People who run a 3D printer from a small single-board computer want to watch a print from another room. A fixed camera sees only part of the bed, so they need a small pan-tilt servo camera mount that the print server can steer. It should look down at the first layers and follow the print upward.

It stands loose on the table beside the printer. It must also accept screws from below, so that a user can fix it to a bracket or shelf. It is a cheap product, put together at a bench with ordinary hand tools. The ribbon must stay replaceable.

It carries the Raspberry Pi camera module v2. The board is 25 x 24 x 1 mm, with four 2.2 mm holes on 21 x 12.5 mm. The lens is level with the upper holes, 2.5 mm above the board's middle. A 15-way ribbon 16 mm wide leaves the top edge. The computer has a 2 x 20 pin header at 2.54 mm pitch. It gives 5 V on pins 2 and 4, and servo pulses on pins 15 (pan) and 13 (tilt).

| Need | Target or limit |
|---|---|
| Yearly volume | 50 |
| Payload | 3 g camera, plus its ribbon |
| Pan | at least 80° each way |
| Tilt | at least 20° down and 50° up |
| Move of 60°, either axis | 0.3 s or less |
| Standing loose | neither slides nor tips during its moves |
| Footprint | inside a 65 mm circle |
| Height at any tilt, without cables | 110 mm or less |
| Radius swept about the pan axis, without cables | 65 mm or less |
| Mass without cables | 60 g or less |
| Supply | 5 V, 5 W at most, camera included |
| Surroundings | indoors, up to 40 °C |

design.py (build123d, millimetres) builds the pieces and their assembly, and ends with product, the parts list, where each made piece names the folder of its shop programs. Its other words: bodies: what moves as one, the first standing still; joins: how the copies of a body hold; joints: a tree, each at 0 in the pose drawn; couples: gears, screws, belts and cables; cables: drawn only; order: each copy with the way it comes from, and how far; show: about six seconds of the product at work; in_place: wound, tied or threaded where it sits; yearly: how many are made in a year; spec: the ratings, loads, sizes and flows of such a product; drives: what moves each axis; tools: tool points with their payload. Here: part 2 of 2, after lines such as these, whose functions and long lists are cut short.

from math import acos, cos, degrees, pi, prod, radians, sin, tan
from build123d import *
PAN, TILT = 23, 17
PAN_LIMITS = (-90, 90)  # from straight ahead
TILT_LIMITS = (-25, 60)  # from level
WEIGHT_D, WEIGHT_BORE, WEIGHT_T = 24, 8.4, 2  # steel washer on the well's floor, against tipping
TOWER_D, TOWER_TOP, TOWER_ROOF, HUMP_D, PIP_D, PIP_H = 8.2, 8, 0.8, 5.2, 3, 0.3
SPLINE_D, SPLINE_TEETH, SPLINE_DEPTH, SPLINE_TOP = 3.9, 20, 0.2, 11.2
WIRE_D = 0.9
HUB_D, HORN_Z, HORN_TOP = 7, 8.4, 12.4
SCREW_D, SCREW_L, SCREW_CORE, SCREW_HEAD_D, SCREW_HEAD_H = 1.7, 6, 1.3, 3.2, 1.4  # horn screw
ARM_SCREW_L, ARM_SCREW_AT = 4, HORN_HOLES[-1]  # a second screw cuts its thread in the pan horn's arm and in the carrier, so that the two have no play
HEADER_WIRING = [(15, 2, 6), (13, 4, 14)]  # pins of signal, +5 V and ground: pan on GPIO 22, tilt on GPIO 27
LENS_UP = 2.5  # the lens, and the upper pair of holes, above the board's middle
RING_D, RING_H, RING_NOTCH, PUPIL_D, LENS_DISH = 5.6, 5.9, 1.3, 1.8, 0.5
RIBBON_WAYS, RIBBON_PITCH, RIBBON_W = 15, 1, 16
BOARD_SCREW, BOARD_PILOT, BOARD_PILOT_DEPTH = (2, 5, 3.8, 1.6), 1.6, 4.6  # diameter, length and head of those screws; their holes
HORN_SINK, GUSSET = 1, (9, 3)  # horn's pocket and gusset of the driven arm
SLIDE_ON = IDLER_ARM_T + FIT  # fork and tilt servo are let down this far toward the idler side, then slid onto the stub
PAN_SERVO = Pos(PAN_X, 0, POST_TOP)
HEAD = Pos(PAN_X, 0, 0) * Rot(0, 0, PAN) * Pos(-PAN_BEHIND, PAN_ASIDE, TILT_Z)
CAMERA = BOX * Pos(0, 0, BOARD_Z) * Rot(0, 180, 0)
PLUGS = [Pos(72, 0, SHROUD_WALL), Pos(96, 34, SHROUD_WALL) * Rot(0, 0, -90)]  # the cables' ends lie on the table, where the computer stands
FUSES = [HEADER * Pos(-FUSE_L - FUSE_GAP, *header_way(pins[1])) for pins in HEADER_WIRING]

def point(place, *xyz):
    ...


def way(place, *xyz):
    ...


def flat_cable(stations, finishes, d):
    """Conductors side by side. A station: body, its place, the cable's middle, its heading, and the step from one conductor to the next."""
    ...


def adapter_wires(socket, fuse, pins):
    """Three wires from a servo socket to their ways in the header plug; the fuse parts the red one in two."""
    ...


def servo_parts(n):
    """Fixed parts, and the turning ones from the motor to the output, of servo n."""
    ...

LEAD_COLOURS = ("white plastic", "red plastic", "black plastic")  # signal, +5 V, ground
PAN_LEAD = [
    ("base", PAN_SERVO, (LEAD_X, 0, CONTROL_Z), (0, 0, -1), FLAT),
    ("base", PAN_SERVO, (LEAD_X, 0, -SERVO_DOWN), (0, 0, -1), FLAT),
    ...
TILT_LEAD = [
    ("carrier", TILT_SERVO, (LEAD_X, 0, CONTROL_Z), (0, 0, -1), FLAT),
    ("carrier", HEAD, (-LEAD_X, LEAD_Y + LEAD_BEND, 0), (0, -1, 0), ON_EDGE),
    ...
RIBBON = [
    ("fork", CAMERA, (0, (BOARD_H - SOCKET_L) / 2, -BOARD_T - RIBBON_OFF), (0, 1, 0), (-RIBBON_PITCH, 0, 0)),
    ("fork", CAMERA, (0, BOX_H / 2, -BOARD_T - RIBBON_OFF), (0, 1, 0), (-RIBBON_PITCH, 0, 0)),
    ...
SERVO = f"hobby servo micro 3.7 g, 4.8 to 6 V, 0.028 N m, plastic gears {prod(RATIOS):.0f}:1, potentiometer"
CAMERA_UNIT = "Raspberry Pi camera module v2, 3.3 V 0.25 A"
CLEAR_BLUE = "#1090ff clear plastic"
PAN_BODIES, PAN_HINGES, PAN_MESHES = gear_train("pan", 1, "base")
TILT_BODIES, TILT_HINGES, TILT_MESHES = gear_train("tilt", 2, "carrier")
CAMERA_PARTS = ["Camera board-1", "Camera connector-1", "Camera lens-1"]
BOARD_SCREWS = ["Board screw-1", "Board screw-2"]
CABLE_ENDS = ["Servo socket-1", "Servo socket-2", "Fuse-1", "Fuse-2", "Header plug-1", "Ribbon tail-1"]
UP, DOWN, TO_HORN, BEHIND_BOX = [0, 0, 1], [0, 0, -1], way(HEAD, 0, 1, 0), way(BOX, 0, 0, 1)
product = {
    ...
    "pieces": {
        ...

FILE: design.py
        "Carrier": {"folder": "carrier", "material": "PLA", "finish": "black plastic"},
        "Fork": {"folder": "fork", "material": "PLA", "finish": "black plastic"},
        "Camera shell": {"folder": "camera_shell", "material": "PLA", "finish": "black plastic"},
        "Camera lid": {"folder": "camera_lid", "material": "PLA", "finish": "black plastic"},
        **{name: {"bought": SERVO, "material": material, "finish": finish, "grams": grams} for name, material, finish, grams in [
            ("Servo case", "PC", CLEAR_BLUE, 0.6),
            ("Servo gear cap", "PC", CLEAR_BLUE, 0.45),
            ("Servo cover", "PC", CLEAR_BLUE, 0.2),
            ("Servo motor", "steel", "steel", 1.25),
            ("Servo motor pinion", "brass", "brass", 0.05),
            ("Servo first gear", "acetal (POM)", "white plastic", 0.02),
            ("Servo second gear", "acetal (POM)", "white plastic", 0.03),
            ("Servo third gear", "acetal (POM)", "white plastic", 0.04),
            ("Servo last gear", "acetal (POM)", "white plastic", 0.07),
            ("Servo output", "acetal (POM)", "white plastic", 0.14),
            ("Servo long pin", "steel", "steel", 0.03),
            ("Servo short pin", "steel", "steel", 0.02),
            ("Servo potentiometer", "PA6", "dark grey plastic", 0.45),
            ("Servo board", "FR4", "dark green plastic", 0.35)]},
        "Foot weight": {"bought": f"steel washer {WEIGHT_D} x {WEIGHT_BORE} x {WEIGHT_T}, large series for M8", "material": "steel", "finish": "steel", "grams": 6.2},
        # Horn, its screws and the plug come with each servo, and the tail is the ribbon's own end; each is listed apart
        "Servo horn": {"bought": "servo horn, single arm 12 mm, 20-tooth spline", "material": "PA6", "finish": "white plastic", "grams": 0.2},
        "Horn screw": {"bought": f"TAPPING {SCREW_D}x{SCREW_L}"},
        "Arm screw": {"bought": f"TAPPING {SCREW_D}x{ARM_SCREW_L}"},
        "Board screw": {"bought": f"TAPPING {BOARD_SCREW[0]}x{BOARD_SCREW[1]}"},
        "Servo plug": {"bought": "servo plug, 3 ways at 2.54 mm, keyed", "material": "PA6", "finish": "black plastic", "grams": 0.4},
        "Servo socket": {"bought": "socket of a servo extension lead, 3 pins at 2.54 mm, shrouded and keyed", "material": "PA6", "finish": "black plastic", "grams": 0.6},
        "Header plug": {"bought": "crimp plug 2 x 20 at 2.54 mm for the Raspberry Pi's header, six contacts fitted, 5 V supply and pulses", "material": "PA6", "finish": "black plastic", "grams": 2},
        "Fuse": {"bought": "resettable fuse, holds 0.12 A and trips at 0.29 A, size 1206, in shrink sleeve", "material": "PET", "finish": "black plastic", "grams": 0.1},
        "Camera board": {"bought": CAMERA_UNIT, "material": "FR4", "finish": "green plastic", "grams": 1.8},
        "Camera connector": {"bought": CAMERA_UNIT, "material": "PA6", "finish": "ivory plastic", "grams": 0.5},
        "Camera lens": {"bought": CAMERA_UNIT, "material": "PC", "finish": "black plastic", "grams": 0.7},
        "Ribbon tail": {"bought": "plug end of a flat flexible cable, 15 ways at 1 mm, 200 mm long", "material": "PET", "finish": "blue plastic", "grams": 0.05},
        # The blobs are listed apart, but come from one glue stick
        **{f"{spot} glue": {"bought": f"hot-melt glue (EVA resin), {grams} g", "material": "hot-melt EVA resin", "finish": "clear", "grams": grams}
           for spot, grams in [("Ear", 0.11), ("Window", 0.03), ("Front", 0.03), ("Rear", 0.09), ("Lug", 0.12), ("Lead", 0.06), ("Horn", 0.02)]},
    },
    "bodies": {
        "base": ["Foot-1", "Sole pad-1", "Foot weight-1", "Servo stand-1", *servo_parts(1)[0], "Ear glue-1", "Ear glue-2", "Window glue-1", "Servo plug-1", "Servo plug-2", *CABLE_ENDS],
        "carrier": ["Carrier-1", "Servo output-1", "Servo horn-1", "Horn screw-1", "Arm screw-1", *servo_parts(2)[0], "Front glue-1", "Rear glue-1", "Lug glue-1", "Lead glue-1"],
        "fork": ["Fork-1", "Servo output-2", "Servo horn-2", "Horn screw-2", "Horn glue-1", "Camera shell-1", "Camera lid-1", *CAMERA_PARTS, *BOARD_SCREWS],
        **PAN_BODIES, **TILT_BODIES,
    },
    "joins": [
        ["Sole pad-1", "Foot-1", "glue"],  # the sheet is self-adhesive
        ["Foot weight-1", "Foot-1", "glue"],  # cyanoacrylate, as for the stand
        ["Servo stand-1", "Foot-1", "glue"],  # cyanoacrylate
        *[[blob, copy, "glue"] for blob in ("Ear glue-1", "Ear glue-2") for copy in ("Servo stand-1", "Servo gear cap-1")],
        *[[blob, copy, "glue"] for blob in ("Front glue-1", "Rear glue-1", "Lug glue-1") for copy in ("Carrier-1", "Servo cover-2")],
        *[["Horn glue-1", copy, "glue"] for copy in ("Fork-1", "Servo horn-2")],
        ["Window glue-1", "Servo stand-1", "glue"],
        ["Lead glue-1", "Carrier-1", "glue"],
        ["Camera shell-1", "Fork-1", "glue"],  # hot-melt in the two grooves; alcohol frees it for a change of ribbon
    ],
    "joints": [
        {"name": "pan", "type": "hinge", "on": "base", "moves": "carrier", "at": point(PAN_SERVO, 0, 0, TOWER_TOP), "axis": UP, "range": [limit - PAN for limit in PAN_LIMITS]},
        {"name": "tilt", "type": "hinge", "on": "carrier", "moves": "fork", "at": point(HEAD, 0, 0, 0), "axis": TO_HORN, "range": [limit - TILT for limit in TILT_LIMITS]},
        *PAN_HINGES, *TILT_HINGES,
    ],
    "couples": [*PAN_MESHES, *TILT_MESHES],
    # The computer keeps both axes within their ranges, and ramps both to 0.25 s for 60 degrees, which asks under 2 mN m of the foot; it parks them at centre, where its first pulse finds them.
    "drives": [{"joint": axis, "by": [f"Servo case-{n}", f"Servo output-{n}"], "rated": 0.009, "peak": 0.028, "speed": 660, "brake": False} for n, axis in ((1, "pan"), (2, "tilt"))],
    "tools": [{"on": "Camera lens-1", "at": point(CAMERA, 0, LENS_UP, RING_H), "payload_kg": 0.003}],
    # The single-board computer stands apart in its own case; the cables end at the header plug and the ribbon's tail.
    # Rail 5 V, 0.8 A with both servos stalled: from header pins 2 (pan) and 4 (tilt) by the red wires, each through its fuse, back to pins 6 and 14 by the black ones. The computer's 2.5 A adapter shuts down on a short.
    # Rail 3.3 V, 0.25 A: from the computer's camera socket, by the ribbon.
    # Pan motor and potentiometer: H-bridge and input of the pan servo's board; pulses from GPIO 22, header pin 15, by the white wire of adapter lead and pan lead.
    # Tilt motor and potentiometer: the same on the tilt servo's board; pulses from GPIO 27, header pin 13, by the white wire of adapter lead and tilt lead.
    # Camera: data, clock and control by the ribbon's 15 conductors. There is no brake, fan or stop button; pulling the header plug stops it.
    "cables": [
        *flat_cable(PAN_LEAD, LEAD_COLOURS, WIRE_D),  # 150 long like the tilt lead; its spare length is left out
        *flat_cable(TILT_LEAD, LEAD_COLOURS, WIRE_D),
        *[wire for socket, fuse, pins in zip(PLUGS, FUSES, HEADER_WIRING) for wire in adapter_wires(socket, fuse, pins)],  # 200 long; the spare length is left out
        *flat_cable(RIBBON, ["white plastic"] * RIBBON_WAYS, RIBBON_PITCH),
    ],
    "order": [
        {"put": ["Sole pad-1"]},
        {"put": ["Foot-1"], "from": UP, "travel": 10},
        {"put": ["Foot weight-1"], "from": UP, "travel": 20},
        {"put": ["Servo stand-1"], "from": UP, "travel": 10},
        {"put": sum(servo_parts(1), []), "from": UP, "travel": 20},  # onto the pegs; its plug goes through the post's window first; both servos are driven to centre before a horn goes on
        {"put": ["Ear glue-1", "Ear glue-2", "Window glue-1"], "in_place": "poured"},  # all hot glue is laid with a gun
        {"group": "pan stage", "steps": [
            {"put": ["Carrier-1"]},
            {"put": ["Servo horn-1"], "from": DOWN, "travel": 10},
            {"put": ["Arm screw-1"], "from": DOWN, "travel": 10}]},
        {"put": ["@pan stage"], "from": UP, "travel": 15},
        {"put": ["Horn screw-1"], "from": UP, "travel": 20},
        {"group": "tilt stage", "steps": [  # the shell lies face down until the fork is on
            {"put": ["Camera shell-1"]},
            {"put": CAMERA_PARTS, "from": BEHIND_BOX, "travel": 15},  # with the ribbon latched in its connector
            {"put": BOARD_SCREWS, "from": BEHIND_BOX, "travel": 15},
            {"put": ["Camera lid-1"], "from": BEHIND_BOX, "travel": 10},
            {"put": ["Fork-1"], "from": BEHIND_BOX, "travel": 15},
            {"put": ["Servo horn-2"], "path": [[-2 * HORN_SINK * v for v in TO_HORN], [0, 0, 30]]},
            {"put": ["Horn glue-1"], "in_place": "poured"},
            {"put": sum(servo_parts(2), []), "path": [[(HORN_Z - SPLINE_TOP - 2 * HORN_SINK) * v for v in TO_HORN], [0, 0, 30]]},
            {"put": ["Horn screw-2"], "from": TO_HORN, "travel": 15}]},
        {"put": ["@tilt stage"], "path": [[-SLIDE_ON * v for v in TO_HORN], [0, 0, 30]]},  # one hand holds the servo against its stop while the other glues it
        {"put": ["Front glue-1", "Rear glue-1", "Lug glue-1", "Lead glue-1"], "in_place": "poured"},
        *[{"put": [end], "from": UP, "travel": 10} for end in CABLE_ENDS],  # they came in on their cables, and are only laid down here
        *[{"put": [f"Servo plug-{n}"], "from": way(place, -1, 0, 0), "travel": 12} for n, place in enumerate(PLUGS, 1)],
    ],
    "show": [
        {"move": {"pan": 45, "tilt": -32}, "seconds": 1.3},
        {"move": {"pan": -65}, "seconds": 1.8},
        {"move": {"tilt": 25}, "seconds": 1.2},
        {"move": {"pan": 25, "tilt": -10}, "seconds": 1.3},
        {"move": {"pan": 0, "tilt": 0}, "seconds": 0.8},
    ],
    "spec": {"grams": 57, "size": [None, None, 80], "volts": 5, "watts": 5},
}
